**Background**

We supply handling equipment to builders of production cells. Several of them lift upright doors from racks, turn them and lay them down on the far side of the line. A fixed robot cannot serve the whole row of racks, so they need a six-axis robot arm that travels on a floor rail and comes with a door gripper. We expect to sell 400 a year.

**Goals**

- Carry 210 kg, gripper included, at a reach of 3,100 mm from the first axis to the wrist's centre. The load's centre may lie 200 mm ahead of the tool flange and 150 mm off its axis.
- Run on a 6 m rail with at least 4.4 m of working travel, at 1.6 m/s or more.
- Serve every direction around the arm's vertical axis, with no dead sector.
- Turn each arm axis at 90°/s or more with a door in the gripper.
- Return to a taught point within 0.3 mm.
- Hold a 60 kg door by one face only, upright, with a grip that would bear at least twice its weight.
- Survive a run into either end of the rail at full speed.

**Constraints**

- Tool flange to ISO 9409-1-125-6-M10, so that cell builders can fit other tools.
- A separate cabinet supplies three-phase 400 V motor power and 24 V; the cell has compressed air at 6 bar.
- Rail, end stops and moving cables must fit a floor strip of 7.5 by 1.6 m.
- No rail section may weigh over 400 kg, since it is set with a small forklift.
- Grinding dust and water spray: the arm is to meet IP65, at 5 to 45 °C.
- Works cost of at most €70,000, without the cabinet.

**Design reasoning**

**What the stretched arm asks for**

The worst case is the arm held out level. The load's centre then lies 1,420 + 215 + 200 = 1,835 mm from the elbow, so 210 kg brings 3.8 kNm there. Forearm and wrist add an estimated 1.9, which makes 5.7 kNm on A3. At the shoulder the lever is 3,185 mm: 6.6 kNm from the load and about as much again from the arm, 13.2 in all. The lengths follow from the reach: 330 mm from A1 to the shoulder, a 1,350 mm link arm, and a forearm of 1,420 mm set 115 mm off the elbow.

A 36 Nm motor through a 236:1 cycloidal reducer gives A2 36 × 236 × 0.8 = 6.8 kNm, half of what it needs. Doubling the motor doesn't help, because the reducer is rated at 7 kNm. A counterweight half a metre behind the axis would have to weigh 1,400 kg for 7 kNm, and the rail would carry it everywhere. I choose a gas-loaded cylinder that pulls on a lug behind the shoulder. Its 56 mm bore and 32 mm rod leave 1,659 mm². At full lean the gas stands near 212 bar, so it pulls with 35 kN on a lever of 198 mm, or about 7 kNm. That leaves A2 some 6.2.

A3 gets 30 × 252 × 0.8 = 6.0 kNm against 5.7. This is tight, and it decides where the two wrist motors go. Out at the wrist their 18 kg would cost about 0.3 kNm and use up nearly all the margin, so they sit behind the elbow and drive through long shafts.

**Shafts that must not whirl**

Each shaft is 1,057 mm long and turns at up to 3,010 rpm. A solid bar of 29.6 mm would whirl near 3,200 rpm. The same outside with a 26 mm bore whirls near 4,300, so I use ground tube with welded, splined stubs, straightened and balanced.

**The wrist**

With its centre 415 mm ahead of A5 and 150 mm aside, the load brings 210 × 9.81 × 0.441 = 910 Nm, and the wrist's own weight perhaps 50 more. A5 is rated at 1,050 Nm and A4 at 1,180. A6 sees 310 Nm of its 560; its small motor rides between the cheeks of the fork.

The swivel housing hangs at the far end of the arm, so it is cast in A356 aluminium; iron would weigh over two and a half times as much. Its joint to the A5 reducer works by clamp alone. The fourteen M10 screws therefore stand in steel inserts and get 80 Nm, or 40 kN each: 14 × 40 kN × 0.15 × 50 mm = 4.2 kNm before it slips, against a peak of 2.6.

I hob the wrist's spur gears in 42CrMo4 to finished size and leave out grinding, which serves the cost aim. The cheek gears keep 0.08 mm of backlash a mesh. On the 70 mm radius of the last wheel and behind 29:1, each of the two meshes gives under 0.02 mm at the load.

**Turning through more than a circle**

A1 carries no weight, only inertia: 210 × 3.515² = 2,600 kg m² for the load and an estimated 1,800 for the arm. Its peak of 12 kNm reaches 90°/s in about 0.6 s; its rated torque is 4.9 kNm, the reducer's limit. To leave no dead sector it turns ±185°, which a fixed stop can't allow. A dog under the column therefore drags a loose ring, whose tab swings 19° either way onto a buffer.

**Keeping the carriage on the rail**

Stretched across the rail, load and arm tip the carriage with about 15.5 kNm. Its 18 kN of weight on rollers 390 mm from the middle hold only 7. Rollers on top alone would let it fall over, so each corner has one on the guide bar, one beneath it and one on its edge. Half of them are eccentric, to take out the play. Recirculating ball rails would also hold it, but would need close seats across every joint of a 6 m bed; flat C45 bars, hardened and ground where the rollers run, ask less.

A 2 m section would weigh about 370 kg, close to the limit. Four of 1.5 m weigh about 300 each. They are identical ductile-iron castings, pinned and bolted end to end, and 1,600 a year pay for good patterns.

A 26 Nm motor with a 10:1 angle gearbox turns a 20-tooth, module 5 pinion on a hardened rack. The 4.4 kN it gives accelerate 1,850 kg at 2.4 m/s². Top speed is 1.89 m/s, where the moving mass holds 3.3 kJ. Two buffers at each end are good for 2.5 kJ apiece.

**Castings, plates and bought units**

Base, column, link arm, forearm and fork are cored sand castings in ductile iron. Hollow shapes with bearing seats on several sides would take much welding and stress relieving, and 400 a year don't carry permanent moulds. Draft is 1.5°, and 3 mm is left on most of the milled faces. Brackets are laser-cut, so they need no tools. Motors, reducers, rollers, seals and accumulators are bought.

**Holding the door**

The racks leave one face free, so the gripper uses vacuum. Four cups of 116 mm inside their foam pull 2,950 N at 0.7 bar. With friction of 0.6 that bears about 1,750 N in shear, three times the weight of a 60 kg door. The welded tube frame is its own vacuum manifold, and a rotary union carries the vacuum across A6, so no hose winds round the flange.

**Cables**

An energy chain of 250 mm radius lies beside the beams, on one side only, which keeps the strip narrow. The harness rises through the hollow A1 inside a tube that keeps the oil off it, and follows the link arm. A6's leads pass dry through the wrist's oil in a tube of their own. The gripper's air and signals run outside in a corrugated hose, which a spring reel draws back.

**Putting it together**

Feet and beams come first, then bars and racks. The carriage runs on from one end before the end stops close it. Base and column go on as one unit over two pins, then link arm and forearm. The wrist arrives wired and bolts on; its leads are drawn out through a hand hole and end in sockets on its cover. The balancer is pinned with the link arm upright and pumped up once both pins are in. Oil plugs, the gauge cartridges that set zero on the rail and A1 to A3, and the grease cartridge can be reached from outside.

**Check against the brief**

Three changes named below, for the reach, the burst disc and the outer hose, are still missing from the model that follows. All three hold up its release, and so do the rail drive's peaks and the sums still open below.

- 210 kg at 3,100 mm: the load isn't shown yet, as its margins rest on estimated weights; the reach is missed by half a millimetre, since with A2 at its forward limit, 5° short of level, the wrist's centre comes to 3,099.5 mm. The arm extension must be 61 mm long instead of 60, and both long shafts 1 mm longer, which gives 3,100.5. A3 has only 5% in hand, and A2 about 3% at 5 °C, when the gas pulls less; A5 has 9%. The arm's weights must be taken from the model; if they come out higher, castings must be lightened or drives enlarged.
- Rail and speed: met, 4.9 m of travel for 4.4 and 1.89 m/s for 1.6.
- No dead sector: met, 370°.
- 90°/s with a door: met; the slowest axis, A2, makes 101°/s. With a door at full stretch A3 draws on its motor's short-time power; with the full 210 kg it must run slower, as its reducer is rated at only 4.9 kNm at 15 rpm.
- 0.3 mm: to be tested, but first the rail pinion must be set closer in its plate's slots: as drawn, its 0.4 mm of backlash is too much by itself. What remains, with the play of gearbox and mitre gears, is to be added up.
- Door held with twice its weight: met by calculation at three times; the foam's friction is to be tested.
- Run into the ends: met on energy if both buffers share it, 3.3 kJ and 0.8 from the motor's push, of 5 kJ. The end plates reach 250 MPa, and their S355 yields at 345 when 40 mm thick; they are to be tested. With the arm across the rail the mass lies 15.5 / 18 = 0.86 m aside, outside the buffers at 0.45 m; the load on the nearer one and the side rollers is to be worked out.
- Flange and supplies: met, six M10 on 125 mm with an 80 mm pilot; 400 V motors, 24 V and 6 bar for the gripper.
- Floor strip: met, 6.65 by 1.37 m of 7.5 by 1.6.
- Rail section: met, about 300 of 400 kg.
- IP65 and temperature: to be tested. I expect about 300 bar in a fast, hot stroke, and the burst disc opens at 330. That is too close, since the arm can fall if the disc tires and lets the oil out. It must open at 300 / 0.8 = 375 bar, with accumulators made for 400, which are heavier and dearer; whether they fit is to be checked, as only 8 mm are free beside the cylinder.
- €70,000: not costed; prices for castings and bought units must be asked for and added up before release. Hobbed gears, repeated beams and laser-cut brackets serve it.

Two more weak spots remain. Near the ends of A4 and A5 the outer hose bends on 60 to 80 mm, which will shorten its life. It carries the gripper's air, so a break could drop a door: both axes need narrower limits while it is fitted, to be worked out from the least radius that the hose and its conduit allow, and the wrist loses some of its range; that it can still lay a door down is to be checked. The rail motor can peak at 11 kN, while the gearbox's 300 Nm rating equals 6 kN at the rack, so the drive's peaks need limiting or the gearbox maker's consent.

design.py (build123d, millimetres) builds the pieces and their assembly, and ends with product, the parts list, where each made piece names the folder of its shop programs. Its other words: bodies: what moves as one, the first standing still; joins: how the copies of a body hold; joints: a tree, each at 0 in the pose drawn; stops: copies that meet at the end of a range; loops: pins that close a linkage; couples: gears, screws, belts and cables; followers: pushed along until they touch; order: each copy with the way it comes from, and how far; show: about six seconds of the product at work; stands: false if it is held, hung or bolted down; mounted: what a wall, door or bench holds; pushed: stays until it is moved on; part_of: the larger machine; yearly: how many are made in a year; spec: the ratings, loads, sizes and flows of such a product; drives: what moves each axis; tools: tool points with their payload; harnesses: wires and cables with their ends, holds and runs, cut to length; tolerances: datums, sizes and fits that matter, by piece. Part 1 of 6:

FILE: design.py
"""Six-axis arm for 210 kg at 3,100 mm, on a 6 m floor rail, with a vacuum frame for doors."""
import math
from bisect import bisect
from functools import cache
from itertools import accumulate
from typing import NamedTuple

from build123d import *


# ---------------------------------------------------------------- how sizes are written down

ADD, CUT, COMMON = Mode.ADD, Mode.SUBTRACT, Mode.INTERSECT
SIDES = (-1, 1)
PITCH = {3: 0.5, 4: 0.7, 5: 0.8, 6: 1, 8: 1.25, 10: 1.5, 12: 1.75, 16: 2, 20: 2.5, 24: 3}  # ISO 261
CLEAR = {3: 3.4, 4: 4.5, 5: 5.5, 6: 6.6, 8: 9, 10: 11, 12: 13.5, 16: 17.5, 20: 22, 24: 26}  # ISO 273
CAP_HEAD = {3: (5.5, 2.5), 4: (7, 3), 5: (8.5, 4), 6: (10, 5), 8: (13, 6), 10: (16, 8), 12: (18, 10), 16: (24, 14)}  # ISO 4762: head, key
HEXAGON = {8: (13, 5.3, 6.8), 10: (16, 6.4, 8.4), 12: (18, 7.5, 10.8), 16: (24, 10, 14.8), 20: (30, 12.5, 18), 24: (36, 15, 21.5)}  # ISO 4017, 4032: flats, head, nut


def top(z, x=0, y=0):
    return Plane((x, y, z), (1, 0, 0), (0, 0, 1))


def under(z, x=0, y=0):
    return Plane((x, y, z), (1, 0, 0), (0, 0, -1))


def right(y, x=0, z=0):
    return Plane((x, y, z), (1, 0, 0), (0, -1, 0))


def left(y, x=0, z=0):
    return Plane((x, y, z), (1, 0, 0), (0, 1, 0))


def fore(x, y=0, z=0):
    return Plane((x, y, z), (0, 1, 0), (1, 0, 0))


def aft(x, y=0, z=0):
    return Plane((x, y, z), (0, -1, 0), (-1, 0, 0))


def swung(face, x=0, y=0, z=0):
    """The face, turned about the origin."""
    return Plane(Rot(x, y, z) * face.location)


def polar(r, angle):
    return r * math.cos(math.radians(angle)), r * math.sin(math.radians(angle))


def ring(circle, count, start=0):
    return [polar(circle / 2, start + 360 * k / count) for k in range(count)]


def grid(x, y):
    return [(-x, -y), (x, -y), (x, y), (-x, y)]


def row(count, pitch, x=0):
    return [(x, (k - (count - 1) / 2) * pitch) for k in range(count)]


def rect(x0, x1, y0, y1, r=0):
    return [(x0, y0, r), (x1, y0, r), (x1, y1, r), (x0, y1, r)]


def from_below(spots):
    """The same places, as a face that looks down has them."""
    return [(x, -y) for x, y in spots]


def both_sides(half):
    """An outline from its right half, corner by corner: (x, y) or (x, y, radius)."""
    return [*half, *((-p[0], *p[1:]) for p in half[::-1] if p[0])]


MIDDLE = [(0, 0)]


class Holes(NamedTuple):
    """Drilled into a face, to the drill's shoulder. With thread: tapped so deep, and d is the thread's size."""
    face: Plane
    spots: list
    d: float
    depth: float
    thread: float = 0
    fine: float = 0
    reamed: bool = False

    @property
    def pitch(self):
        return self.fine or PITCH[self.d]

    @property
    def drill(self):
        return round(self.d - self.pitch, 1) if self.thread else self.d - 0.3 * self.reamed


class Screws(NamedTuple):
    """Screws that stand in the tapped face, through a grip of other pieces. wall: the thread runs right through it."""
    face: Plane
    spots: list
    d: int
    length: int
    grip: float
    wall: float = 0
    kind: str = "Cap screw"

    @property
    def tapped(self):
        thread = math.ceil((self.wall or self.length - self.grip) + 2 * PITCH[self.d])
        return Holes(self.face, self.spots, self.d, thread + math.ceil((2 if self.wall else 3) * PITCH[self.d]), thread)

    def passing(self, face, wall):
        return Holes(face, self.spots, CLEAR[self.d], wall + 1)


class Seat(NamedTuple):
    """A round face, with the bore above it, that is machined out of a casting. inner: it is a ring; boss: what stays inside is a spigot."""
    face: Plane
    d: float
    height: float
    inner: float = 0
    spots: list = MIDDLE
    boss: bool = False
    lead: float = 0  # how far above the face the mouth lies, which gets a lead-in chamfer


class Flat(NamedTuple):
    """An oblong face that is milled on a casting."""
    face: Plane
    length: float
    width: float
    height: float
    corner: float = 12


class Motor(NamedTuple):
    """Servo motor with brake and resolver: flange on z = 0, shaft toward -z, sockets on +y."""
    side: int
    length: int
    flange: int
    circle: int
    screw: int
    pilot: int
    shaft: int
    reach: int
    kg: float
    name: str

    @property
    def spots(self):
        return ring(self.circle, 4, 45)


class Reducer(NamedTuple):
    """Cycloidal reducer: the carrier's face on z = 0, the case's flange from z = front to back."""
    outer: int
    body: int
    carrier: int
    bore: int
    length: int
    front: int
    back: int
    case_bolts: tuple  # circle, count, thread
    carrier_bolts: tuple
    ratio: int
    kg: float
    name: str

    @property
    def case_spots(self):
        return ring(*self.case_bolts[:2], 180 / self.case_bolts[1])

    @property
    def carrier_spots(self):
        return ring(*self.carrier_bolts[:2], 180 / self.carrier_bolts[1])


class Gear(NamedTuple):
    module: float
    teeth: int
    width: float
    bore: float = 0
    press: float = 0  # taken off the bore
    play: float = 0.08  # taken off the teeth, in modules

    @property
    def r(self):
        return self.module * self.teeth / 2

    @property
    def tip(self):
        return self.r + self.module

    @property
    def backlash(self):
        return round(self.play * self.module, 2)


class Bearing(NamedTuple):
    bore: int
    outer: int
    width: int


class Clamp(NamedTuple):
    """Hose holder: foot on z = 0, hose along y."""
    bore: float
    height: int
    span: int

    @property
    def spots(self):
        return [(s * self.span / 2, 0) for s in SIDES]


# ---------------------------------------------------------------- axes and pose

base_height = 630  # floor to the arm's base face
shoulder_out, shoulder_up = 330, 645
link_length = 1350
elbow_offset = 115
forearm_length = 1420  # elbow to wrist centre
flange_reach = 215
heading, lean, dip = 61.5, 3, 25  # the arm from +x, the link arm from upright, the forearm below level; the flange faces +x
rail_travel, overrun = 4900, 15  # the working travel, and from each of its ends to the buffers
a1_limit, a4_limit, a5_limit, a6_limit = 185, 350, 125, 350
lean_limits = (-50, 85)  # A2 from -140 to -5
elbow_limits = (-120, 168)

stock = 3  # left on castings for machining
draft = 1.5
lead_in = 0.5
slip = 0.04  # clearance of a spigot
tight, snug = 0.04, 0.015  # interference of a press fit, and of a ball bearing's ring
close_mesh = 0.02  # taken off the teeth of the arm's gears, in modules
KEYS = {14: (5, 5, 3), 22: (6, 6, 3.5), 28: (8, 7, 4), 30: (6, 6, 3.5), 32: (10, 8, 5), 46: (6, 6, 3.5)}  # DIN 6885 by shaft: width, height, depth; light keys on hollow shafts

# ---------------------------------------------------------------- bought drives

# A motor holds its stall torque, or gives its power at 3,000 rpm, without end; for the second that a move lasts it gives twice that power.
# At the axes' top speeds the windings induce 380 V at most.
main_motor = Motor(176, 280, 16, 200, 12, 114, 28, 58, 26, "AC servo motor 6.3 kW 400 V, 36 N m and 23 A at stall, up to 4200 rpm, with brake and resolver")
elbow_motor = Motor(176, 245, 16, 200, 12, 114, 28, 58, 23, "AC servo motor 5.5 kW 400 V, 30 N m and 22 A at stall, up to 4800 rpm, with brake and resolver")
rail_motor = Motor(150, 250, 14, 165, 10, 130, 28, 58, 19, "AC servo motor 5.8 kW 400 V, 26 N m and 16 A at stall, up to 4000 rpm, with brake and resolver")
wrist_motor = Motor(116, 230, 12, 130, 8, 80, 20, 40, 9, "AC servo motor 2.6 kW 400 V, 12 N m and 7 A at stall, up to 3800 rpm, with brake, resolver and toothed shaft")
flange_motor = Motor(90, 165, 10, 100, 6, 80, 14, 30, 4.5, "AC servo motor 1.3 kW 400 V, 5 N m and 3.5 A at stall, up to 4500 rpm, with brake, resolver and leads")
a1_reducer = Reducer(444, 370, 330, 136, 138, 41, 66, (410, 18, 12), (270, 16, 16), 42, 84, "hollow two-stage cycloidal reducer 42:1, 4900 N m")
a2_reducer = Reducer(395, 334, 290, 48, 150, 30, 60, (366, 24, 12), (260, 18, 16), 236, 84, "two-stage cycloidal reducer 236:1, 7000 N m")
a3_reducer = Reducer(320, 266, 230, 48, 131, 29, 54, (294, 24, 12), (170, 12, 16), 252, 48, "two-stage cycloidal reducer 252:1, 6800 N m at 5 rpm, 4900 N m at 15 rpm")
a4_reducer = Reducer(250, 200, 170, 46, 74, 12, 32, (228, 20, 10), (140, 12, 10), 43, 17, "hollow-shaft cycloidal reducer 43:1, 1200 N m")
a5_reducer = Reducer(186, 154, 124, 22, 64, 22, 37, (171, 12, 8), (100, 14, 10), 29, 9.5, "flat cycloidal reducer 29:1, 1050 N m")
a6_reducer = Reducer(200, 164, 140, 30, 62, 22, 37, (182, 12, 8), (106, 12, 8), 141, 11, "cycloidal reducer 141:1, 600 N m, with motor flange")
rail_ratio = 10
big_clamp, small_clamp, loom_clamp, air_clamp = Clamp(56, 46, 100), Clamp(32, 38, 84), Clamp(28, 45, 66), Clamp(18, 45, 66)
hose_guide, tool_clamp, cable_clip = Clamp(100, 66, 136), Clamp(48, 43, 100), Clamp(7, 5, 24)
clamp_width, clamp_foot = 36, 10
post_d, post_length, post_thread = 16, 110, 14  # harness posts, M10
buffer_d, buffer_height, stop_lug = 40, 20, 22  # stop_lug: half the width of the lug that meets the buffers
stop_offset = stop_lug + 2 + buffer_height
plug_thread, plug_pitch = 18, 1.5  # oil plugs, DIN 908
# Mastering: on E1 and A1 to A3 a dial gauge pushes a cartridge's pin into a notch; on the wrist a setting gauge enters two reamed holes
long_reach, short_reach = 70, 40  # of the cartridges' pins, at rest


def clamp_screws(face, clamp, wall=0):
    return Screws(face, clamp.spots, 8, 20, clamp_foot, wall)


def end_screw(z):
    """Holds a hanging pinion on its shaft, in the centre hole to DIN 332."""
    return Screws(under(z), MIDDLE, 10, 20, 3, kind="Hexagon bolt")


def post_hole(face):
    return Holes(face, MIDDLE, 10, post_thread + 8, post_thread + 3)


def buffer_hole(face):
    return Holes(face, MIDDLE, 8, 19, 15)


def oil_port(face, wall, spots=MIDDLE):
    return Holes(face, spots, plug_thread, wall + 6, wall + 3, plug_pitch)


def cartridge_hole(face, wall):
    return Holes(face, MIDDLE, 12, wall + 2, 15, 1.5)


def mastering_notch(face):
    return Holes(face, MIDDLE, 8, 1)


def setting_hole(face):
    return Holes(face, MIDDLE, 6, 10, reamed=True)


# ---------------------------------------------------------------- rail: along y, heights from the floor

beam_length, beam_count = 1500, 4  # the rail's whole length
rail_end = beam_length * beam_count / 2
beam_low, beam_deck, beam_seat, rack_seat = 95, 280, 290, 294  # each guide lies against the step between the seats, and the rack against its guide
beam_half, beam_flange, beam_flange_thick, beam_end_wall = 341, 375, 22, 30
beam_trough = [(238, beam_deck, 8), (254, rack_seat + 2 * stock)]
beam_hollow = [(325, beam_low - 30), (321, 245, 14), (240, 245, 10), (225, beam_deck - 14, 10)]
oval_size, oval_pitch, oval_count, oval_collar = (390, 180, 85), 280, 4, 60
sling_d, sling_holes = 40, grid(190, 548)
joint_slot = (165, 236, 14)  # from x, to x, depth
lifting_lug = (55, 40, 215, 368)  # outer and inner radius, height, reach
bolt_columns, bolt_rows = (-280, -110, 110, 280), (160, 215)
beam_bolts = [(x, z) for z in bolt_rows for x in bolt_columns]
beam_pins, beam_pin = both_sides([(295, 120)]), (16, 60)  # they line the beams up
beam_ends = [swung(right(-beam_length / 2), z=turn) for turn in (0, 180)]
foot_x, foot_y, foot_ear = 410, 620, 36
ear_half, ear_thick, ear_root, ear_backing = 60, 40, 308, 100  # the web is doubled behind each ear, up to the end wall
foot_size, foot_anchors, foot_stud = (150, 350, 25), row(2, 280), 165
guide_edge, guide_width, guide_thick, guide_length = 400, 110, 30, 2000
guide_top = beam_seat + guide_thick
bolt_pitch, guide_bolt_x, rack_bolt_x = 100, 314, -274
guide_bolts = [Screws(top(beam_seat), row(beam_length // bolt_pitch, bolt_pitch, s * guide_bolt_x), 16, 55, guide_thick, kind="Rail bolt") for s in SIDES]
guide_holes = Holes(top(guide_thick), row(guide_length // bolt_pitch, bolt_pitch, guide_bolt_x - guide_edge + guide_width / 2), CLEAR[16], guide_thick + 1)
rack_size, rack_teeth = 40, 191
rack_back = guide_width - guide_edge
rail_pinion = Gear(5, 20, 36, 32, tight)
rack_pitch = math.pi * rail_pinion.module
rack_length = rack_teeth * rack_pitch
rack_line = rack_size - rail_pinion.module  # back to pitch line
rack_bolts = Screws(top(rack_seat), row(beam_length // bolt_pitch, bolt_pitch, rack_bolt_x), 12, 60, rack_size, kind="Rail bolt")
rack_holes = Holes(top(rack_size, -rack_back), row(round(rack_length / bolt_pitch), bolt_pitch, rack_bolt_x), CLEAR[12], rack_size + 1)
notch_block, notch_at, notch_depth = (25, 140, 12), (264, -675), 5  # E1's reference, on the second beam
notch_screws = Screws(top(0), row(2, 90), 6, 16, 5)
notch_counterbores = Seat(top(notch_screws.grip), 11, notch_block[2] - notch_screws.grip, spots=notch_screws.spots)
beam_cuts = [*(Flat(top(rack_seat, s * 268), 60, beam_length + 50, stock) for s in SIDES),
             *(Flat(top(beam_seat, s * (30 - rack_back)), 60, beam_length + 50, rack_seat + stock - beam_seat) for s in SIDES)]
beam_foot_holes = Holes(top(beam_low + ear_thick), grid(foot_x, foot_y), CLEAR[24], ear_thick + 1)
beam_holes = [*(b.tapped for b in guide_bolts), rack_bolts.tapped, beam_foot_holes, notch_screws._replace(face=top(rack_seat, *notch_at)).tapped,
              *(Holes(face, beam_bolts, CLEAR[20], beam_end_wall + 1) for face in beam_ends),
              *(Holes(face, beam_pins, beam_pin[0], beam_end_wall + 3, reamed=True) for face in beam_ends)]
# 1,850 kg at 1.89 m/s bring 3.3 kJ: two buffers take it in 72 mm with 57 kN each, which bends the plate to 250 MPa, and the rollers stay on the guides.
end_plate_thick, end_buffer, end_buffer_at = 40, (100, 125), (452, 412)
end_plate_outline = both_sides([(370, beam_low, 20), (520, 330, 40), (520, 465, 30), (380, 465, 30), (220, 270, 40)])
stop_block = (50, 170, 100)  # between beam and end plate
stop_block_holes = Holes(top(stop_block[2]), [(0, z) for z in bolt_rows], CLEAR[20], stop_block[2] + 1)

tray_x, tray_width, tray_height, tray_lip, tray_thick, tray_length = 685, 270, 90, 25, 3, 2000
tray_anchors, tray_shift = row(3, 800), 500  # the tray's middle lies toward the chain's bend
chain_pitch, chain_turn, chain_links, chain_swing = 120, 26, 42, 40  # chain_turn: of a link in the bend; chain_swing: of a bare pivot
chain_half, chain_side, chain_pin = 42, 125, 30  # half height, half width, pivot
chain_end_length, chain_end_screws, comb_tie = 90, grid(95, 14), 108  # comb_tie: from the pivot to the ties on the strain relief comb
chain_start = (-500, tray_thick + chain_half)  # y and z of the first pivot
bracket_top, bracket_thick, guard_thick = 430, 8, 12
chain_finish = (190, bracket_top + chain_half)

# ---------------------------------------------------------------- carriage: about the arm's first axis, heights from the floor

carriage_end, carriage_parting, carriage_side, wiper_face = 510, 450, 510, 482
deck_low, deck_plate, deck_rim, deck_edge = 578, 24, 28, 12  # the deck's underside, its thicknesses and the radius of its edge
deck_plan = both_sides([(0, -434, 1200), (240, -404, 300), (carriage_side + 6, -245, 30), (carriage_side + 6, 245, 30), (240, 404, 300), (0, 434, 1200)])
girder_low, girder_end = 405, 262  # the deck's rim runs down between the legs
deck_span = 360  # from the middle to the legs' roots
leg_inside, leg_wall = guide_edge + 4, 32
# A leg's plan at its tip, its shin, its knee and in the deck's rim
leg_levels = [(210, rect(leg_inside - 10, 466, 275, 513, 8)), (320, rect(leg_inside - 10, 478, 262, 515, 8)), (carriage_parting + 5, rect(leg_inside - 10, 512, 240, 518, 8)),
              (602, [(285, 215, 8), (476, 215, 8), (466, 268, 8), (285, 345, 8)])]
leg_trough = [(446, rect(422, 494, 440, 560, 26)), (500, rect(416, 482, 398, 560, 26)), (590, rect(384, 452, 318, 560, 26))]  # between the two ribs of its thigh
leg_relief = [(380, 180), (454, 180), (450, 318, 40), (leg_inside, 418), (380, 418)]  # the wipers stand behind its shin
carriage_bay = both_sides([(leg_inside, 180), (leg_inside, 490, 90), (355, deck_low, 60)])
carriage_side_arch = both_sides([(385, 180), (385, 284), (282, 284, 8), (255, girder_low, 60)])
# A hood ties the far legs together: y, its outside and its room
hood_levels = [(320, both_sides([(415, 340), (400, 572), (0, 622, 900)]), both_sides([(385, 330), (375, 552), (0, 598, 900)])),
               (carriage_end, both_sides([(415, 340), (415, 440), (0, 565, 600)]), both_sides([(385, 330), (385, 424), (0, 540, 600)]))]
hood_wall = 24
carriage_arch = both_sides([(leg_inside, 180), (leg_inside, 402, 10), (290, 402, 35), (290, 352, 6), (250, 352, 6), (250, 440, 40), (0, 520, 500)])
carriage_well = 300
roller_d, roller_width, roller_stud, roller_stud_length = 72, 29, 24, 49.5  # NUKR 72
roller_y, side_roller_y = 440, 345
collar_d, collar_length, collar_throw = 28, 22, 1  # NUKRE 72: the lower rollers and one side's are turned until the play is gone
roller_heights = (guide_top + roller_d / 2, beam_seat - roller_d / 2)
roller_spots = [(s * roller_y, z) for s in SIDES for z in roller_heights]
side_roller_x, side_roller_seat = guide_edge + roller_d / 2, guide_top + 1
nut_channel = (58, 420)  # between two ribs, for the nuts of the track rollers: width, top
base_bolts = Screws(top(base_height), [polar(340, a + b) for a in (90, 270) for b in (-33, -23, 23, 33)], 24, 65, 34, kind="Hexagon bolt")
base_pins, base_pin = ring(700, 2, 135), (20, 40)
pinion_x, pinion_y = rack_back + rack_line + rail_pinion.r, -26 * rack_pitch
gearbox_size, gearbox_top, gearbox_neck = 160, 535, 230
drive_plate_thick = 25
drive_pad = gearbox_top + drive_plate_thick
gearbox_screws = Screws(top(0), grid(62, 62), 12, 40, drive_plate_thick)
drive_plate_screws = Screws(under(drive_pad, pinion_x, -205), grid(68, 35), 16, 55, drive_plate_thick, kind="Rail bolt")  # their washers bridge the slots
rail_motor_screws = Screws(fore(gearbox_neck, 0, -gearbox_size / 2 - 5), rail_motor.spots, 10, 30, rail_motor.flange)
lubricator_screws = Screws(right(-gearbox_size / 2, 0, 18 - gearbox_size), [(-10, 0), (25, 0)], 6, 16, 6)
cartridge_tilt = 25
nut_window = (66, 85)  # room for a ring spanner on a side roller's nut: width, height
thigh_pocket = [(312, 400), (378, 400), (378, 478, 14), (312, 542, 14)]  # over that window: y, z
e1_gauge, gauge_ear, gauge_ear_outline = top(382, notch_at[0], carriage_end + 16), 28, [(-13, -24), (15, -24), (15, 14, 8), (-13, 14, 8)]
chain_bracket_screws = Screws(fore(carriage_side, 0, 490), [(y, 0) for y in (-150, -50, 50, 150)], 10, 25, bracket_thick)
chain_bracket_outline = [(0, -440, 10), (88, -440, 20), (230, -20, 20), (298, 40, 20), (298, 190, 10), (0, 190)]
carriage_cuts = [Flat(top(base_height), 1040, 870, stock), Flat(drive_plate_screws.face, 210, 150, stock),
                 Flat(fore(carriage_side, 0, 465), 420, 150, 6),
                 *(Seat(face(s * (leg_inside + leg_wall)), 54, stock, spots=roller_spots) for s, face in zip(SIDES, (aft, fore)))]
roller_holes = [Holes(face, spots, d, leg_wall + 3, reamed=True) for face, spots, d in (
    *((seat.face, roller_spots[::2], roller_stud) for seat in carriage_cuts[-2:]),
    *((seat.face, [(y - collar_throw, z) for y, z in roller_spots[1::2]], collar_d) for seat in carriage_cuts[-2:]),
    (under(side_roller_seat), row(2, 2 * side_roller_y, -side_roller_x), roller_stud),
    (under(side_roller_seat, 0, -collar_throw), row(2, 2 * side_roller_y, side_roller_x), collar_d))]
carriage_wiper_screws = [Screws(swung(right(-wiper_face), z=turn), [(s * 417, z) for s in SIDES for z in (300, 348)], 6, 20, 8) for turn in (0, 180)]
wiper_felt, wiper_plate = 5, 3
carriage_holes = [base_bolts._replace(wall=44).tapped, Holes(top(base_height), base_pins, base_pin[0], 23, reamed=True), *roller_holes,
                  drive_plate_screws.tapped, chain_bracket_screws.tapped, *(s.tapped for s in carriage_wiper_screws), cartridge_hole(e1_gauge, gauge_ear)]

# ---------------------------------------------------------------- base: heights from its face, connector box toward +x

foot_radius, foot_flats, foot_thick = 402, 754, 30
a1_face, base_wall = 187, 27
base_levels = [(24, 240, 280, 150), (42, 222, 260, 130), (75, 212, 250, 115), (135, 207, 243, 115), (172, 202, 222, 160), (a1_face + 8, 192, 194, 188)]  # z, half length, half width, corner
base_rib = [(-392, 20), (-200, 20), (-200, 150)]
base_hollow = [(0, 192, 232, 100), (130, 185, 220, 100), (a1_face - base_wall - stock, 168, 185, 130)]
base_bore = [(0, 140), (54, 140), (54, a1_face + stock), (a1_reducer.carrier / 2 - stock, a1_face + stock), (a1_reducer.carrier / 2 - stock, a1_face + 35), (0, a1_face + 35)]
fork_slot = (160, 226, 58, 118, 14)
box_front, box_step, box_rear, box_half, box_top, box_floor = 246, 345, 452, 156, 300, 25
box_opening = 126
passage_half, passage_top, loom_y = 112, 150, 60  # the way from the box into the base's hollow
# A block of closed-cell foam shuts that way. It is slit up to its holes when the looms are laid, and they are bedded in sealant
cable_seal_x, cable_seal_thick, cable_seal_squeeze = 235, 20, 3
panel_thick, gasket_thick, thin_gasket = 4, 3, 1  # gaskets on cast and on machined faces; they are drawn as cut, and their screws squeeze them by a fifth
panel_size, lid_size = (292, 286), (196, 280)
panel_screws = Screws(fore(box_rear, 0, 152), [(x, y) for x in (-137, 137) for y in (-110, 0, 110)], 6, 16, panel_thick + gasket_thick)
lid_screws = Screws(top(box_top, 351), grid(86, 128), 6, 16, panel_thick + gasket_thick)
power_socket_at, data_socket_at, rail_socket_at = (-68, -62), (-5, -30), (-5, -85)  # on the panel
air_union_at, signal_socket_at, earth_stud_at = (55, -82), (55, -35), (102, -60)
power_socket_screws = Screws(top(panel_thick, *power_socket_at), grid(16, 52), 4, 10, 5, panel_thick)
board_size, board_holes, board_at, board_gap = (200, 90, 2), grid(94, 39), (0, 66), 12
resolver_plugs = {axis: (25 * (k - 3), -30) for k, axis in enumerate(("A1", "A2", "A3", "A4", "A5", "A6", "E1"))}
base_clamp_screws = [clamp_screws(Plane((306, y, box_floor), (0, 1, 0), (0, 0, 1)), loom_clamp) for y in (-loom_y, loom_y)]
a1_carrier_screws = Screws(under(a1_face), a1_reducer.carrier_spots, 16, 50, base_wall)
tube_seal = Bearing(100, 120, 12)
a1_drain = [Holes(aft(-204, 0, 170), MIDDLE, 12, 138, 18, 1.5), Holes(top(a1_face, -68), MIDDLE, 10, 16)]  # from the floor of the oil room
# A1's trailing stop: a dog under the column drags a ring's tab onto a buffer, 2 degrees past either end of the range
stop_angle, drag_swing = 80, 19
drag_seat, drag_bore, drag_outside, drag_thick = 180, 360, 416, 20
drag_tab, drag_reach, a1_stop_radius = 25, 280, 258  # drag_tab: half its width
a1_stops = [Rot(0, 0, stop_angle + s * drag_swing) for s in SIDES]
a1_lug, a1_lug_top = [(238, 42, 4), (279, 42, 4), (268, 92, 10), (228, 92, 10)], 232
a1_lug_web = rect(180, 250, 44, 90)  # ties the lug to the base, under the ring
a1_buffer_faces = [Plane(at * face(s * (drag_tab + buffer_height), a1_stop_radius, drag_seat + drag_thick / 2).location) for at, s, face in zip(a1_stops, SIDES, (left, right))]
a1_gauge = swung(fore(282, 0, 216), z=stop_angle + drag_swing + 14)
base_cuts = [Seat(under(0), 2 * foot_radius + 20, stock, 570), Seat(under(a1_face - base_wall), 304, stock, 236),
             Seat(top(a1_face), a1_reducer.carrier, 8, 96, lead=8), Seat(top(a1_face - tube_seal.width), tube_seal.outer, tube_seal.width, 80, lead=tube_seal.width),
             Seat(top(foot_thick), 50, 2, spots=base_bolts.spots), Flat(lid_screws.face, 236, 324, stock), Seat(top(drag_seat), 456, 16, drag_bore, boss=True),
             *(Flat(Plane(at * Pos(a1_stop_radius, s * (drag_tab + buffer_height - 13), 168)), 76, 26, a1_lug_top - 168) for at, s in zip(a1_stops, SIDES))]
base_holes = [base_bolts.passing(top(foot_thick), foot_thick), a1_carrier_screws.passing(top(a1_face), base_wall), Holes(under(0), from_below(base_pins), base_pin[0], 36, reamed=True),
              panel_screws.tapped, lid_screws.tapped, *(s.tapped for s in base_clamp_screws), *a1_drain, *map(buffer_hole, a1_buffer_faces), cartridge_hole(a1_gauge, short_reach)]

# ---------------------------------------------------------------- column: x forward, y to the left, heights from the base face

ring_face, ring_radius, deck = a1_face + a1_reducer.back, 228, 425
column_ring = [(0, ring_face - stock), (ring_radius, ring_face - stock), (ring_radius, 365, 50), (192, 415, 25), (0, 421)]
column_gear_room = [(0, 215), (182, 215), (182, 278), (189, 285), (189, 350, 25), (150, 401, 15), (47, 401), (47, 450), (0, 450)]
# x, underside, top, left, right, fullness
column_rows = [(-460, 526, 650, -2, 172, 7, 0), (-400, 506, 649, -3, 172, 7, 0), (-350, 452, 648, -10, 176, 7, 0), (-300, 412, 646, -26, 182, 6, 0), (-215, 376, 642, -44, 190, 5.5, 0),
               (-80, 335, 640, -48, 190, 5, 0), (35, 335, 665, -50, 170, 4.5, 0), (130, 340, 712, -54, 100, 4, 0), (220, 362, 740, -56, 88, 4, 0),
               (330, 418, 760, -54, 86, 4, 0), (430, 488, 730, -40, 80, 3.5, 0), (490, 590, 690, -20, 70, 3, 0)]
tail_barrel, tail_left, tail_edge = (-552, -400, 508, 657, 50), 5, 4  # from x, to x, underside, top, corner radius
column_bay = rect(-176, 76, -78, 130, 30)
# Cored rooms as x and z, and how far they reach to the left and the right
column_hollows = [([(-385, 530, 20), (-295, 440, 20), (-200, 440, 15), (-200, 680), (-385, 680)], -18, 152), (rect(-532, -370, 532, 634, 32), -14, 150),
                  ([(-260, 445, 15), (-190, 420, 15), (-130, 432), (25, 432, 25), (25, 605, 25), (-260, 605, 25)], -98, 152), ([(40, 450), (165, 445, 30), (228, 408, 20), (310, 446, 8), (300, 472, 8), (230, 502, 60), (172, 565, 60), (152, 672, 20), (40, 630)], 26, 58)]
flute_d, flute_foot, flute_height = 34, 5, 48
# 0.1 of backlash in this mesh is 0.06 at full reach; the pair's lapping after hardening is left out
a1_pinion, a1_wheel = Gear(2.5, 24, 27, main_motor.shaft, tight, close_mesh), Gear(2.5, 104, 25, 124, play=close_mesh)
a1_motor_angle, a1_wheel_z, a1_wheel_web = 112, 368, 12
a1_motor_at = polar(a1_pinion.r + a1_wheel.r, a1_motor_angle)
a1_motor_pad = [(-10, -161, 41, 334, 435), (0, -162, 42, 333, 436), (200, -156, 36, 345, 430), (242, -140, 20, 392, 428)]  # y, from x, to x, underside, top
a1_wheel_screws = Screws(top(a1_wheel_z - a1_face), ring(148, 6), 8, 25, a1_wheel_web, 16)
a1_case_screws = Screws(under(ring_face), a1_reducer.case_spots, 12, 45, a1_reducer.back - a1_reducer.front)
dog_from, dog_to, dog_half, dog_thick = 187, 232, 50, 24  # the stop dog hangs on two of these screws; z runs down from the reducer's flange
dog_nose = (210, 20, 40)  # from x, half width, to z
dog_face = swung(under(a1_face + a1_reducer.front), z=stop_angle)
dog_screws = Screws(top(-a1_case_screws.grip), [a1_reducer.case_spots[k] for k in (0, -1)], 12, 55, a1_case_screws.grip + 11)
dog_counterbores = Seat(dog_screws.face.offset(dog_screws.grip), 20, 13, spots=dog_screws.spots)
dog_holes = [dog_screws.passing(top(dog_thick), dog_thick), mastering_notch(fore(dog_to, 0, dog_face.origin.Z - a1_gauge.origin.Z))]
a1_motor_screws = Screws(top(deck, *a1_motor_at), main_motor.spots, 12, 35, main_motor.flange)
cable_tube = (92, 100, 112, deck - a1_face + 22, 6)  # bore, outside, collar, length under it, collar's height
tube_seat, tube_press = 102, 0.06
a2_face, a2_motor_face = -85, -50
column_drum = [(0, -62), (166, -62, 12), (190, 0), (186, 96), (0, 96)]
drum_crest = shoulder_up + 187.5  # a flat for the mastering notch, on which the casting also stands to be milled
pivot_x, pivot_z, pivot_face, pivot_d, pivot_depth = -480, 585, -252, 50, 70
pivot_floor = pivot_depth + 2
pivot_thread = Holes(right(pivot_face + pivot_floor, pivot_x, pivot_z), MIDDLE, 12, 38, 34)  # right through the floor
balancer_y = -295
a2_stop_radius, a2_stop_y = 237, -66
a2_stops = [Pos(shoulder_out, 0, shoulder_up) * Rot(0, limit, 0) for limit in lean_limits]
a2_buffer_faces = [Plane(at * face(s * stop_offset, a2_stop_y, a2_stop_radius).location) for at, s, face in zip(a2_stops, SIDES, (fore, aft))]
a2_motor_screws = Screws(left(a2_motor_face, shoulder_out, shoulder_up), main_motor.spots, 12, 35, main_motor.flange)
a2_carrier_screws = Screws(left(a2_face, shoulder_out, shoulder_up), a2_reducer.carrier_spots, 16, 60, a2_motor_face - a2_face)
hose_arm_screws = Screws(right(-236, -20, 398), [(-35, 0), (35, 0)], 10, 25, bracket_thick)
hose_arm_top, hose_arm_clamps = 345, ((-20, -372), (-20, -488))
column_posts = [left(-78, 0, 570), top(651, -470, -175)]
column_oil_ports = oil_port(top(412), 24, [(120, 90), (76, 130)])  # to fill and to vent
column_cuts = [Seat(under(ring_face), 2 * ring_radius + 4, stock, 330), Seat(under(ring_face + 30), a1_reducer.body, 30, 330, lead=30),
               Flat(top(deck, a1_motor_at[0], 152), 186, 200, 12), Seat(top(deck), 116, 12, 74),
               Seat(top(398), tube_seat, 27, 60, lead=27), Seat(top(deck - 8, *a1_motor_at), main_motor.pilot, 8, 66, lead=8),
               Seat(column_oil_ports.face, 30, 8, spots=column_oil_ports.spots), Seat(column_posts[1], 30, 8), Flat(top(drum_crest, shoulder_out, -30), 80, 110, stock),
               Seat(a2_motor_screws.face, 290, stock, 96), Seat(left(a2_face, shoulder_out, shoulder_up), main_motor.pilot, 35, 74, lead=35),
               Seat(right(a2_face, shoulder_out, shoulder_up), a2_reducer.carrier, 11, 96, lead=11),
               Seat(right(pivot_face, pivot_x, pivot_z), 184, stock), Seat(right(pivot_face + pivot_depth, pivot_x, pivot_z), pivot_d, pivot_depth, lead=pivot_depth),
               Flat(hose_arm_screws.face, 140, 66, stock),
               *(Flat(Plane(at * right(-38, s * (stop_offset - 13), a2_stop_radius + 4).location), 26, 84, 58) for at, s in zip(a2_stops, SIDES))]
column_drains = Holes(top(441), [(x, y) for x in (-268, -244) for y in (-130, -30)], 9, 75)
a2_notch = mastering_notch(top(drum_crest, shoulder_out, a2_stop_y))
column_holes = [a1_case_screws.tapped, a1_motor_screws._replace(wall=32).tapped, a2_motor_screws.tapped, a2_carrier_screws.passing(a2_motor_screws.face, 35), hose_arm_screws.tapped,
                column_oil_ports, *map(post_hole, column_posts), *map(buffer_hole, a2_buffer_faces), a2_notch, pivot_thread, column_drains]

# ---------------------------------------------------------------- link arm: origin on A2, z toward A3

# z, inner side, outer side, rear, front, fullness
link_rows = [(-40, 215, 372, -206, 206, 4.5, 0), (60, 184, 388, -204, 204, 4.5, 0), (150, 184, 402, -180, 180, 4.5, 0), (235, 212, 414, -156, 156, 4.5, 0),
             (395, 226, 418, -130, 130, 4.5, 0), (635, 228, 414, -114, 114, 4.5, 0), (875, 227, 400, -110, 110, 4.5, 0), (1075, 225, 374, -117, 117, 4.5, 0),
             (1195, 205, 346, -135, 135, 4.5, 0), (1280, 176, 316, -149, 149, 4.5, 0), (1350, 166, 284, -152, 152, 4.5, 0)]
link_wall = 13
hub_face = a2_face - a2_reducer.back
link_hub = [(0, -hub_face - stock), (200, -hub_face - stock), (200, 238, 14), (174, 257, 14), (0, 264)]
link_hub_room = [(0, 110), (164, 110), (164, 168), (171, 175), (171, 240, 5), (0, 240)]
link_hood = (20, -135, 205)  # the arch that ends the outer wall: x, z, radius
a3_face = -164
head_radius, head_outside, head_slope, head_pocket, head_floor = 160, 294, 18, 232, -192
eye_x, eye_z, eye_pin, eye_gap, eye_ring = -200, -15, 40, 52, 48  # the gap stays as cast; eye_ring: the width of the bearing's inner ring
lug_radius, lug_inside, lug_face = 52, -238, -372
a3_stop_radius, a3_stop_y = 193, -152
a3_stop_web = 40  # ties A3's stop lug into the head
stop_rib = [(0, 96), (stop_lug, 96), (85, 215)]  # x, and where the rib behind A2's stop lug starts: 72 kN on the lug give 150 MPa
eye_web = [(-248, 5), (-215, 70, 300), (-160, 200), (-120, 200), (-120, 5)]  # blends the balancer's lug into the arm: x, z
a2_gauge = top(a2_stop_radius + 26, 0, a2_stop_y)
a3_gauge_angle, a3_gauge_y = 24, -163
link_spare_holes = [Holes(Plane(Pos(*at) * Rot(90, -30, 0)), MIDDLE, 10, 22, 18) for at in ((-95, -405.5, 538), (-91, -401.5, 678))]  # for the user's own holders
link_clamp_screws = [clamp_screws(right(y, 0, z), big_clamp) for y, z in ((-408, 166), (-384, 1050))]
hub_clamp_screws = clamp_screws(right(-268, 20, -10), small_clamp)
link_oil_ports = oil_port(right(-256), 16, both_sides([(70, -110)]))
a2_case_screws = Screws(left(hub_face), a2_reducer.case_spots, 12, 50, a2_reducer.back - a2_reducer.front)
a3_carrier_screws = Screws(right(a3_face, 0, link_length), a3_reducer.carrier_spots, 16, 50, a3_face - head_floor)
keeper_thick = 6
keeper_screws = Screws(right(lug_face, eye_x, eye_z), row(2, 70), 8, 20, keeper_thick)
pin_screws = Screws(top(0), row(2, 20), 8, 20, keeper_thick)
link_cuts = [Seat(left(hub_face), 412, stock, 310), Seat(left(hub_face - 28), a2_reducer.body, 28, 294, lead=28),
             Seat(left(a3_face, 0, link_length), a3_reducer.carrier, 11, lead=11), Seat(right(head_floor, 0, link_length), 198, stock),
             Seat(keeper_screws.face, 112, 14),
             *(Flat(s.face, 150, 64, 8) for s in link_clamp_screws), Flat(hub_clamp_screws.face, 130, 60, 6), Seat(link_oil_ports.face, 30, 6, spots=link_oil_ports.spots)]
eye_pin_hole = Holes(keeper_screws.face, MIDDLE, eye_pin, 137, reamed=True)
link_holes = [a2_case_screws.tapped, a3_carrier_screws.passing(right(head_floor, 0, link_length), 28), keeper_screws.tapped, eye_pin_hole, hub_clamp_screws.tapped,
              *(s.tapped for s in link_clamp_screws), link_oil_ports, *link_spare_holes,
              cartridge_hole(a2_gauge, 52), mastering_notch(Plane(Pos(0, 0, link_length) * Rot(0, -a3_gauge_angle, 0) * fore(head_radius, a3_gauge_y).location))]

# ---------------------------------------------------------------- balancer: z from the rear pivot toward the rod's eye

# The accumulators hold 1.75 l of nitrogen at 170 bar with the link arm upright; the oil works on the rod's side.
cylinder_bore, cylinder_outside, rod_d = 56, 76, 32
barrel_from, barrel_to, barrel_thread, barrel_minor = 78, 385, 60, 57.84  # M60 x 2
rear_eye_d, rear_eye_width = 116, 64
rear_bearing, rod_bearing = Bearing(45, 68, 40), Bearing(40, 55, 40)
manifold_from, manifold_thick, manifold_boss, manifold_arm, accumulator_offset = 375, 60, 100, 44, 108
rod_length, piston_length, rod_thread, rod_thread_length = 440, 36, 24, 30  # rod_length: piston's back to the shoulder
rod_eye_d, rod_eye_width, rod_eye_shank = 80, 44, 66
rod_bush, rod_seal = Bearing(rod_d, 36, 20), Bearing(rod_d, 42, 8)
piston_d, piston_seal, guide_band = 55.6, Bearing(46, cylinder_bore, 8), Bearing(53, cylinder_bore, 6)  # the bands keep the piston off the bore
piston_rings = [(guide_band, 4), (piston_seal, 14), (guide_band, 26)]  # from the piston's back
eye_shim = Bearing(eye_pin, 50, 1.8)  # DIN 988: its thickness is picked to fill the cast gap
thrust_washer, eye_play = Bearing(62, 90, 2), 0.2  # on both sides of the rear eye, whose needle bearing takes no thrust
pivot_reach, pivot_keeper_thick = pivot_face - balancer_y + rear_bearing.width / 2, 20
pivot_screw = Screws(pivot_thread.face, MIDDLE, pivot_thread.d, 180, pivot_floor + pivot_reach + pivot_keeper_thick)  # at 80 N m it ties keeper and pin to the column
bellows_vent = 4  # two sieve vents in the underside let the folds breathe
bellows_collar, bellows_cuffs, ear_clip_width = (48, 8), (54, 38), 7  # the collar on the manifold, and the outsides of both cuffs
manifold_top = manifold_thick + bellows_collar[1]
accumulator_d, accumulator_length, accumulator_wall = 124, 185, 10
oil_way, seal_floor = 22, 36  # from the manifold's rear face

# ---------------------------------------------------------------- forearm: origin on A3, x toward the wrist

shaft_y, shaft_up = 60, 45  # the long shafts beside and above A4
motor_wall, forearm_end, extension_length = -170, 910, 60  # the extension gives the long reach
wrist_face = forearm_end + extension_length
# x, underside, top, left, right, fullness
forearm_rows = [(motor_wall - stock, 94, 226, -128, 128, 8, 0), (-135, 62, 224, -118, 116, 6, 0), (-70, 0, 223, -110, 106, 5, 0), (30, -65, 222, -108, 105, 4.5, 0),
                (160, -70, 222, -108, 105, 4, 0), (310, -22, 220, -105, 104, 3.4, 0), (500, 8, 218, -102, 102, 2.7, 0), (730, 13, 217, -102, 102, 2, 0), (895, 12, 218, -103, 103, 2, 0)]
forearm_wall = 9
elbow_face, a3_motor_face = a3_face + a3_reducer.back, 6
forearm_hub = [(0, -20), (152, -20, 10), (164, 0), (160, stock - elbow_face), (0, stock - elbow_face)]
forearm_hub_room = [(0, -160), (125, -160), (125, -a3_motor_face - stock, 5), (54, -a3_motor_face - stock), (54, 20), (136, 20, 4), (136, 84), (130, 90), (130, 145), (0, 145)]
forearm_flange, forearm_bore, wrist_spigot = 22, 184, 200
wrist_socket = wrist_spigot + 0.1  # milled, as the spigot is
forearm_lugs = [(130, 244), (150, -135)]
a3_stops = [Rot(0, 180 - limit, 0) for limit in elbow_limits]
a3_buffer_faces = [Plane(at * face(s * stop_offset, a3_stop_radius, a3_stop_y).location) for at, s, face in zip(a3_stops, SIDES, (top, under))]
a3_case_screws = Screws(right(elbow_face), a3_reducer.case_spots, 12, 40, a3_reducer.back - a3_reducer.front)
a3_motor_screws = Screws(left(a3_motor_face), elbow_motor.spots, 12, 35, elbow_motor.flange, 26)
wrist_motor_screws = [Screws(aft(motor_wall, s * shaft_y, elbow_offset + shaft_up), wrist_motor.spots, 8, 25, wrist_motor.flange) for s in SIDES]
elbow_plate_screws = Screws(left(114, 215, 65), grid(25, 40), 10, 20, bracket_thick, 23)
forearm_oil_ports = Holes(a3_motor_screws.face, both_sides([(104, 0)]), 12, 32, 15, 1.5)  # to fill and to drain, beside the motor
pad_stock = 14  # the raw casting lies on this pad while its other side is milled
side_clamp_screws = clamp_screws(Plane((500, -110, 110), (0, 0, 1), (0, -1, 0)), small_clamp, 22)
top_clamp_x, hose_deck = 640, 230  # hose_deck: the height on which the dress pack's holders stand
top_clamp_screws = clamp_screws(top(hose_deck, top_clamp_x, -55), big_clamp)
a3_gauge = swung(fore(232, a3_gauge_y), y=-a3_gauge_angle)
# The wrist comes ready wired; its leads are fished out of this hand hole, and their sockets screwed into its cover
hatch_size, hatch_opening = (150, 110), (110, 72)
hatch_screws = Screws(left(112, 360, 100), grid(66, 46) + row(2, 92), 5, 12, panel_thick + thin_gasket)
hatch_sockets, hatch_post_at = {"Motor socket": (-32, 19), "Resolver socket": (-32, -19)}, (38, 0)
hatch_post_length = 100
post_clip_screw = Screws(Plane((0, cable_clip.span / 2, hatch_post_length), (0, -1, 0), (0, 0, 1)), cable_clip.spots[1:], 4, 10, 1.5)
forearm_cuts = [Seat(right(elbow_face), 324, 5, 226), Seat(right(elbow_face + 24), a3_reducer.body, 24, 226, lead=24),
                Flat(side_clamp_screws.face, 130, 64, stock), Flat(right(-25, top_clamp_x, hose_deck + 13), 160, 26, 60),
                *(Flat(Plane(at * right(-124, a3_stop_radius + 4, s * (stop_offset - 13)).location), 96, 26, 54) for at, s in zip(a3_stops, SIDES)),
                Seat(a3_motor_screws.face, 236, stock, 74), Seat(left(-22), elbow_motor.pilot, 28, 74, lead=28),
                Flat(elbow_plate_screws.face, 104, 134, pad_stock), Flat(hatch_screws.face, hatch_size[0] + 24, hatch_size[1] + 24, stock),
                Flat(aft(motor_wall, 0, 158), 280, 172, stock), *(Seat(s.face.offset(-22), wrist_motor.pilot, 22, 40, lead=22) for s in wrist_motor_screws),
                Seat(fore(forearm_end + 4, 0, elbow_offset), 264, stock, 150), Seat(fore(forearm_end, 0, elbow_offset), 264, 4, wrist_spigot - slip, boss=True)]
wrist_length = 160
# The extension is screwed to the wrist through its gear case, and to the forearm between those screws.
wrist_screws = Screws(under(wrist_length), a4_reducer.case_spots, 10, 220, wrist_length + extension_length - 18, 20)
extension_screws = Screws(aft(forearm_end, 0, elbow_offset), [spot for spot in ring(*a4_reducer.case_bolts[:2]) if round(spot[0])], 10, 45, forearm_flange)
wrist_pin, wrist_pin_at = (8, 20), [(0, -a4_reducer.case_bolts[0] / 2)]  # clocks the wrist
forearm_hold_downs = Holes(aft(motor_wall), [(0, 156), (0, 196)], plug_thread, 22, 15, plug_pitch)  # for the mill; plugged afterwards
forearm_holes = [a3_case_screws.tapped, a3_motor_screws.tapped, *(s.tapped for s in wrist_motor_screws), elbow_plate_screws.tapped, side_clamp_screws.tapped, top_clamp_screws.tapped,
                 extension_screws.passing(fore(forearm_end, 0, elbow_offset), forearm_flange), *map(buffer_hole, a3_buffer_faces), forearm_oil_ports,
                 hatch_screws.tapped, cartridge_hole(a3_gauge, 52), Holes(fore(forearm_end, 0, elbow_offset), wrist_pin_at, wrist_pin[0], 12, reamed=True),
                 forearm_hold_downs, Holes(right(-16), forearm_lugs, 12, 40, 36)]
# The elbow plate lies on the forearm's left: x, z
elbow_plate_outline = [(175, 160, 30), (175, -105, 20), (45, -118, 10), (0, -170, 10), (48, -232, 10), (270, -228, 10), (296, -122, 10), (255, -60, 30), (255, 175, 30),
                       (404, 235, 30), (404, 556, 20), (352, 556, 20), (340, 380, 60)]
elbow_plate_slots = [(x, z) for z, first in ((-143, 75), (-205, 95)) for x in range(first, first + 180, 60)]
guide_at = (380, 340)
shelf_x, shelf_reach, shelf_half = 330, 255, 40  # the shelf holds the hose out to the left, so that its loop lies flat round the motors
reel_at, reel_size = (378, 530), (84, 40)  # the spring reel that draws the hose back through the guide

# ---------------------------------------------------------------- wrist

wrist_d, wrist_recess, wrist_wall = a4_reducer.outer, 5, 45  # the wrist body: z from the extension's face
# Each mesh has 0.06 to 0.08 of backlash, which the reducers bring under half a minute of arc.
wrist_pinion, a4_wheel, a5_wheel = Gear(1.5, 25, 22, play=close_mesh), Gear(1.5, 75, 18, 46, tight, close_mesh), Gear(1.5, 75, 18, 30, tight - snug, close_mesh)
a5_wheel_z, a4_wheel_z = 52, 82
spline = Gear(1, 18, 22)
sleeve_d, sleeve_length = 30, 44
pinion_tail = -38
spring_room = 5
shaft_tube, stub_length = (26, 29.6), 44  # bore and ground outside: the motors' 3,010 rpm are 70% of the speed at which the shaft first whirls
long_shaft_from = motor_wall + wrist_motor.reach + spring_room
long_shaft_length = wrist_face + pinion_tail - long_shaft_from
pinion_bearing, shaft_bearing, idler_bearing, trunnion_bearing = Bearing(20, 47, 14), Bearing(30, 47, 9), Bearing(17, 40, 12), Bearing(80, 100, 10)
pinion_spots, pinion_spacer = [(s * shaft_y, shaft_up) for s in SIDES], 9
cap_thick, cap_screws = 4, Screws(under(wrist_recess), [(0, -70), (-68, 0), (68, 0), (0, 50)], 6, 16, 4)
# A6's leads run dry through the oil room: in the guide tube, which turns with the fork, and in the cable cup.
guide_tube = (14, 17, 252)  # bore, outside, length
guide_seal, guide_bush, edge_bush = Bearing(guide_tube[1], 23, 3), Bearing(guide_tube[1] + 0.1, 20, cap_thick), Bearing(12.5, guide_tube[0], 8)
centre_shaft_bore, centre_shaft_length = 19, 228
shaft_d = shaft_bearing.bore + snug
cap_gap = 1  # between the bearing cap and the centre shaft with its bearing
key_length = 14

# Lip seals keep the oil out of the forearm: one ahead of the centre shaft's bearing, and one in each spacer sleeve, which is set in sealing compound.
pinion_seal, pinion_seal_z = Bearing(pinion_bearing.bore + 0.01, 40, 7), wrist_recess + pinion_bearing.width + 1
centre_seal, centre_seal_z = Bearing(shaft_d, 42, 7), wrist_recess + cap_gap + shaft_bearing.width + 1
wrist_cuts = [Seat(under(wrist_wall + 1), 42, 4, spots=from_below(pinion_spots)), Seat(under(wrist_wall - 3), pinion_bearing.outer - snug, 37, spots=from_below(pinion_spots), lead=37),
              Seat(under(wrist_wall + 1), centre_seal.outer, 32, lead=31), Seat(under(wrist_recess + cap_gap + shaft_bearing.width), shaft_bearing.outer - snug, 10, lead=10)]
wrist_ports = [Holes(face(s * wrist_d / 2, 0, 76), MIDDLE, 12, 27, 14, 1.5) for s, face in zip(SIDES, (right, left))]  # to fill and to drain
hand_screws = Screws(top(wrist_length), ring(a4_reducer.case_bolts[0], 2), 8, 35, a4_reducer.back - a4_reducer.front)  # keep the wrist shut when it is off the arm
wrist_holes = [*(Holes(face, a4_reducer.case_spots, CLEAR[10], wrist_length / 2 + 2) for face in (under(0), top(wrist_length))),
               *wrist_ports, cap_screws._replace(wall=wrist_wall - wrist_recess).tapped, hand_screws.tapped,
               Holes(under(0), from_below(wrist_pin_at), wrist_pin[0], 13, reamed=True), setting_hole(left(wrist_d / 2, 0, wrist_length - 20))]

# The fork and the swivel housing: origin at the wrist centre, y along A5
fork_root = wrist_face + wrist_length + a4_reducer.back - forearm_length
bevel, bevel_mount = Gear(2.5, 30, 15, 30), 70
cheek_pinion, cheek_idler, cheek_wheel = Gear(2, 40, 16, 30, tight - snug, close_mesh), Gear(2, 40, 16, idler_bearing.outer, snug, close_mesh), Gear(2, 70, 16, a5_reducer.bore, tight, close_mesh)
idler_shoulder, idler_hub, idler_groove = (36, 2), (52, 19), (42.5, 1.85)  # diameters and widths: its bearing lies between the shoulder and a circlip
idler_clip_z = idler_shoulder[1] + idler_bearing.width
idler_x = -cheek_wheel.r - cheek_idler.r
cross_x = idler_x - cheek_idler.r - cheek_pinion.r
cheek_inside, gear_rim, cable_rim, cheek_gear_y = 72, 124, -96, 132
gear_cheek, cable_cheek = (108, 57), (104, 50)  # radius about A5, half height of the neck
cheek_waist, cheek_edge, cheek_heel = 100, 10, cross_x - 3  # cheek_heel: the centre of the neck's round end
notch_d, notch_wall = 16, 4  # room for a screw's head in a cover, and the wall behind it
# The covers' domes and the rooms in them: height, radius about A5, half height of the neck
gear_dome, gear_room = [(-2, *gear_cheek), (14, 102, 55.5), (28, 85, 50), (37, 56, 32)], [(-3, 96, 45), (14, 90, 44.5), (26.5, 75, 43.5), (31, 56, 31)]
cable_dome, cable_room = [(-2, *cable_cheek), (12, 99, 48), (26, 82, 42), (35, 52, 27)], [(-3, 92, 38), (14, 86, 37), (29, 58, 28)]
fork_rows = [(fork_root - 4 - stock, -93, 93, -93, 93, 2, 0), (-245, -93, 104, -91, 91, 2.3, 0), (-220, -92, 116, -78, 78, 3, 0), (-190, -90, 118, -51, 51, 4, 0)]
swivel_half, swivel_slot, swivel_disc, swivel_face = 68, 48, 68, 158
a5_face = swivel_half - 4
a6_face = swivel_face + a6_reducer.back
a6_adapter = 83  # from the carrier's face to the motor
swivel_nose = [(0, 15), (62, 15), (80, 70, 150), (100, 122, 60), (100, swivel_face + stock), (0, swivel_face + stock)]
cable_cup, cable_cup_x, cable_cup_collar = Bearing(44, 60, 113), -183, (64, 2)
cable_cup_hole = Holes(aft(-cable_cup.outer / 2, 0, cable_rim), MIDDLE, guide_tube[1], 14, reamed=True)
trunnion_bore = 52
grommet, grommet_wall, grommet_seat = Bearing(8, trunnion_bore + 0.6, 8), 2, 16


def rim_spots(cheek, inset):
    radius, neck = (size - inset for size in cheek)
    return [*(polar(radius, a) for a in range(-110, 111, 55)), (-140, neck), (cheek_heel - neck, 0), (-140, -neck)]


a4_carrier_screws = Screws(aft(fork_root), a4_reducer.carrier_spots, 10, 75, 61)
a5_case_screws = Screws(left(a5_face + a5_reducer.front), a5_reducer.case_spots, 8, 25, a5_reducer.back - a5_reducer.front, 14)
a5_carrier_screws = Screws(left(a5_face), a5_reducer.carrier_spots, 10, 65, 50, a5_face - swivel_slot)
# These screws carry A5's torque by their clamp, and stand in solid steel inserts in the light-alloy swivel housing
insert_thread, insert_pitch, insert_length, insert_sunk = 14, 1.5, 15, 0.5
insert_holes = Holes(a5_carrier_screws.face, a5_carrier_screws.spots, insert_thread, a5_carrier_screws.wall + 6, a5_carrier_screws.wall + 3, insert_pitch)
a6_case_screws = Screws(fore(swivel_face), a6_reducer.case_spots, 8, 30, a6_reducer.back - a6_reducer.front)
a6_motor_screws = Screws(top(a6_adapter), flange_motor.spots, 6, 20, flange_motor.flange)
trunnion_screws = Screws(right(-a5_face), ring(66, 6), 5, 50, 36, a5_face - swivel_slot)
gear_cover_screws = Screws(left(gear_rim), rim_spots(gear_cheek, 6), 5, 16, 7 + thin_gasket)
cable_cover_screws = Screws(right(cable_rim), rim_spots(cable_cheek, 6), 5, 16, 7 + thin_gasket)
fork_cuts = [Flat(left(gear_rim, -70), 380, 240, stock), Seat(a5_case_screws.face, 190, stock, 140), Seat(left(cheek_inside), a5_reducer.body, 14, 114, lead=14),
             Seat(left(60, cross_x), 43, gear_rim - 60), Seat(left(bevel_mount, cross_x), shaft_bearing.outer - snug, gear_rim - bevel_mount, lead=gear_rim - bevel_mount),
             Flat(right(cable_rim, -68), 364, 232, stock), Seat(right(-cheek_inside), 94, 24, 54), Seat(right(cable_rim + trunnion_bearing.width), trunnion_bearing.outer - snug, 10, 60, lead=10),
             Seat(aft(fork_root - 4), 200, stock, 76), Seat(aft(fork_root), a4_reducer.carrier, 4, 76, lead=4),
             Seat(right(cable_rim + 52, cable_cup_x), cable_cup.outer, 52, 18, lead=52 - cable_cup_collar[1]), Seat(right(cable_rim + cable_cup_collar[1], cable_cup_x), cable_cup_collar[0] + 2.5, cable_cup_collar[1], 22)]
idler_hole = Holes(left(gear_rim, idler_x), MIDDLE, idler_bearing.bore, 30, reamed=True)
clip_screw = Screws(Plane((-125, cable_rim, 0), (0, 0, 1), (0, -1, 0)), cable_clip.spots[1:], 4, 10, 1.5)
bearing_keeper_screws = Screws(left(gear_rim, cross_x), ring(62, 2), 5, 12, 2)
# The mitre gears, the cheek's gears and the A5 reducer share one oil room, with plugs above and below.
fork_ports = [Holes(face(s * (z + 6), x, y), MIDDLE, 12, 25, 22, 1.5) for x, y, z in ((cross_x, 30, 52), (0, 103, gear_cheek[0])) for s, face in zip(SIDES, (under, top))]
oil_passages = Holes(left(gear_rim, cross_x), row(2, 66), 8, 68)
a6_ports = [Holes(face(s * a6_reducer.outer / 2, 0, (a6_reducer.front + a6_reducer.back) / 2), MIDDLE, 8, 26, 12, 1) for s, face in zip(SIDES, (aft, fore))]
cheek_ports = Holes(right(cable_rim), ring(126, 4, 45), 8, 30, 27, 1)  # for the mill's hold-down screws; plugged afterwards
cheek_hold_downs = [Holes(right(cable_rim - stock), cheek_ports.spots, d, depth) for d, depth in ((13.5, 14), (6.6, 30))]
fork_holes = [clip_screw.tapped, bearing_keeper_screws.tapped, a4_carrier_screws.tapped, a5_case_screws.tapped, gear_cover_screws.tapped, cable_cover_screws.tapped, idler_hole,
              *fork_ports, cheek_ports, oil_passages, setting_hole(top(92.5, fork_root + 4)), setting_hole(top(cable_cheek[0], 0, cable_rim + 12))]
swivel_cuts = [Seat(fore(swivel_face), 216, stock, 146), Seat(fore(a6_face - a6_reducer.length - 1), a6_reducer.body, 26, 116, lead=26),
               *(Flat(face(s * swivel_half, 22), 208, 180, 33) for s, face in zip(SIDES, (right, left))),
               Seat(left(a5_face), a5_reducer.carrier, 4, lead=4), Seat(right(-a5_face), trunnion_bearing.bore + slip, 4, lead=4), Seat(right(-swivel_slot), trunnion_bore, 16)]
swivel_holes = [a6_case_screws._replace(wall=17).tapped, insert_holes, trunnion_screws.tapped, setting_hole(top(swivel_disc, 0, -swivel_slot - 10)), setting_hole(top(100, swivel_face - 12))]
flange_d, flange_pilot, flange_circle, flange_pin = 160, 80, 125, 10  # ISO 9409-1-125-6-M10; the pilot and the pin's hole are H7
flange_thick = flange_reach - a6_face
flange_screws = Screws(top(-flange_thick), a6_reducer.carrier_spots, a6_reducer.carrier_bolts[2], 25, 10)
flange_pin_at = [polar(flange_circle / 2, 90)]

# ---------------------------------------------------------------- gripper: z out of the flange, y up

# The vacuum crosses A6 in a rotary union, whose shaft is the gripper's spacer, so that no hose winds round the flange
union_end, union_flanges, union_waist = 87, (14, 24), 76
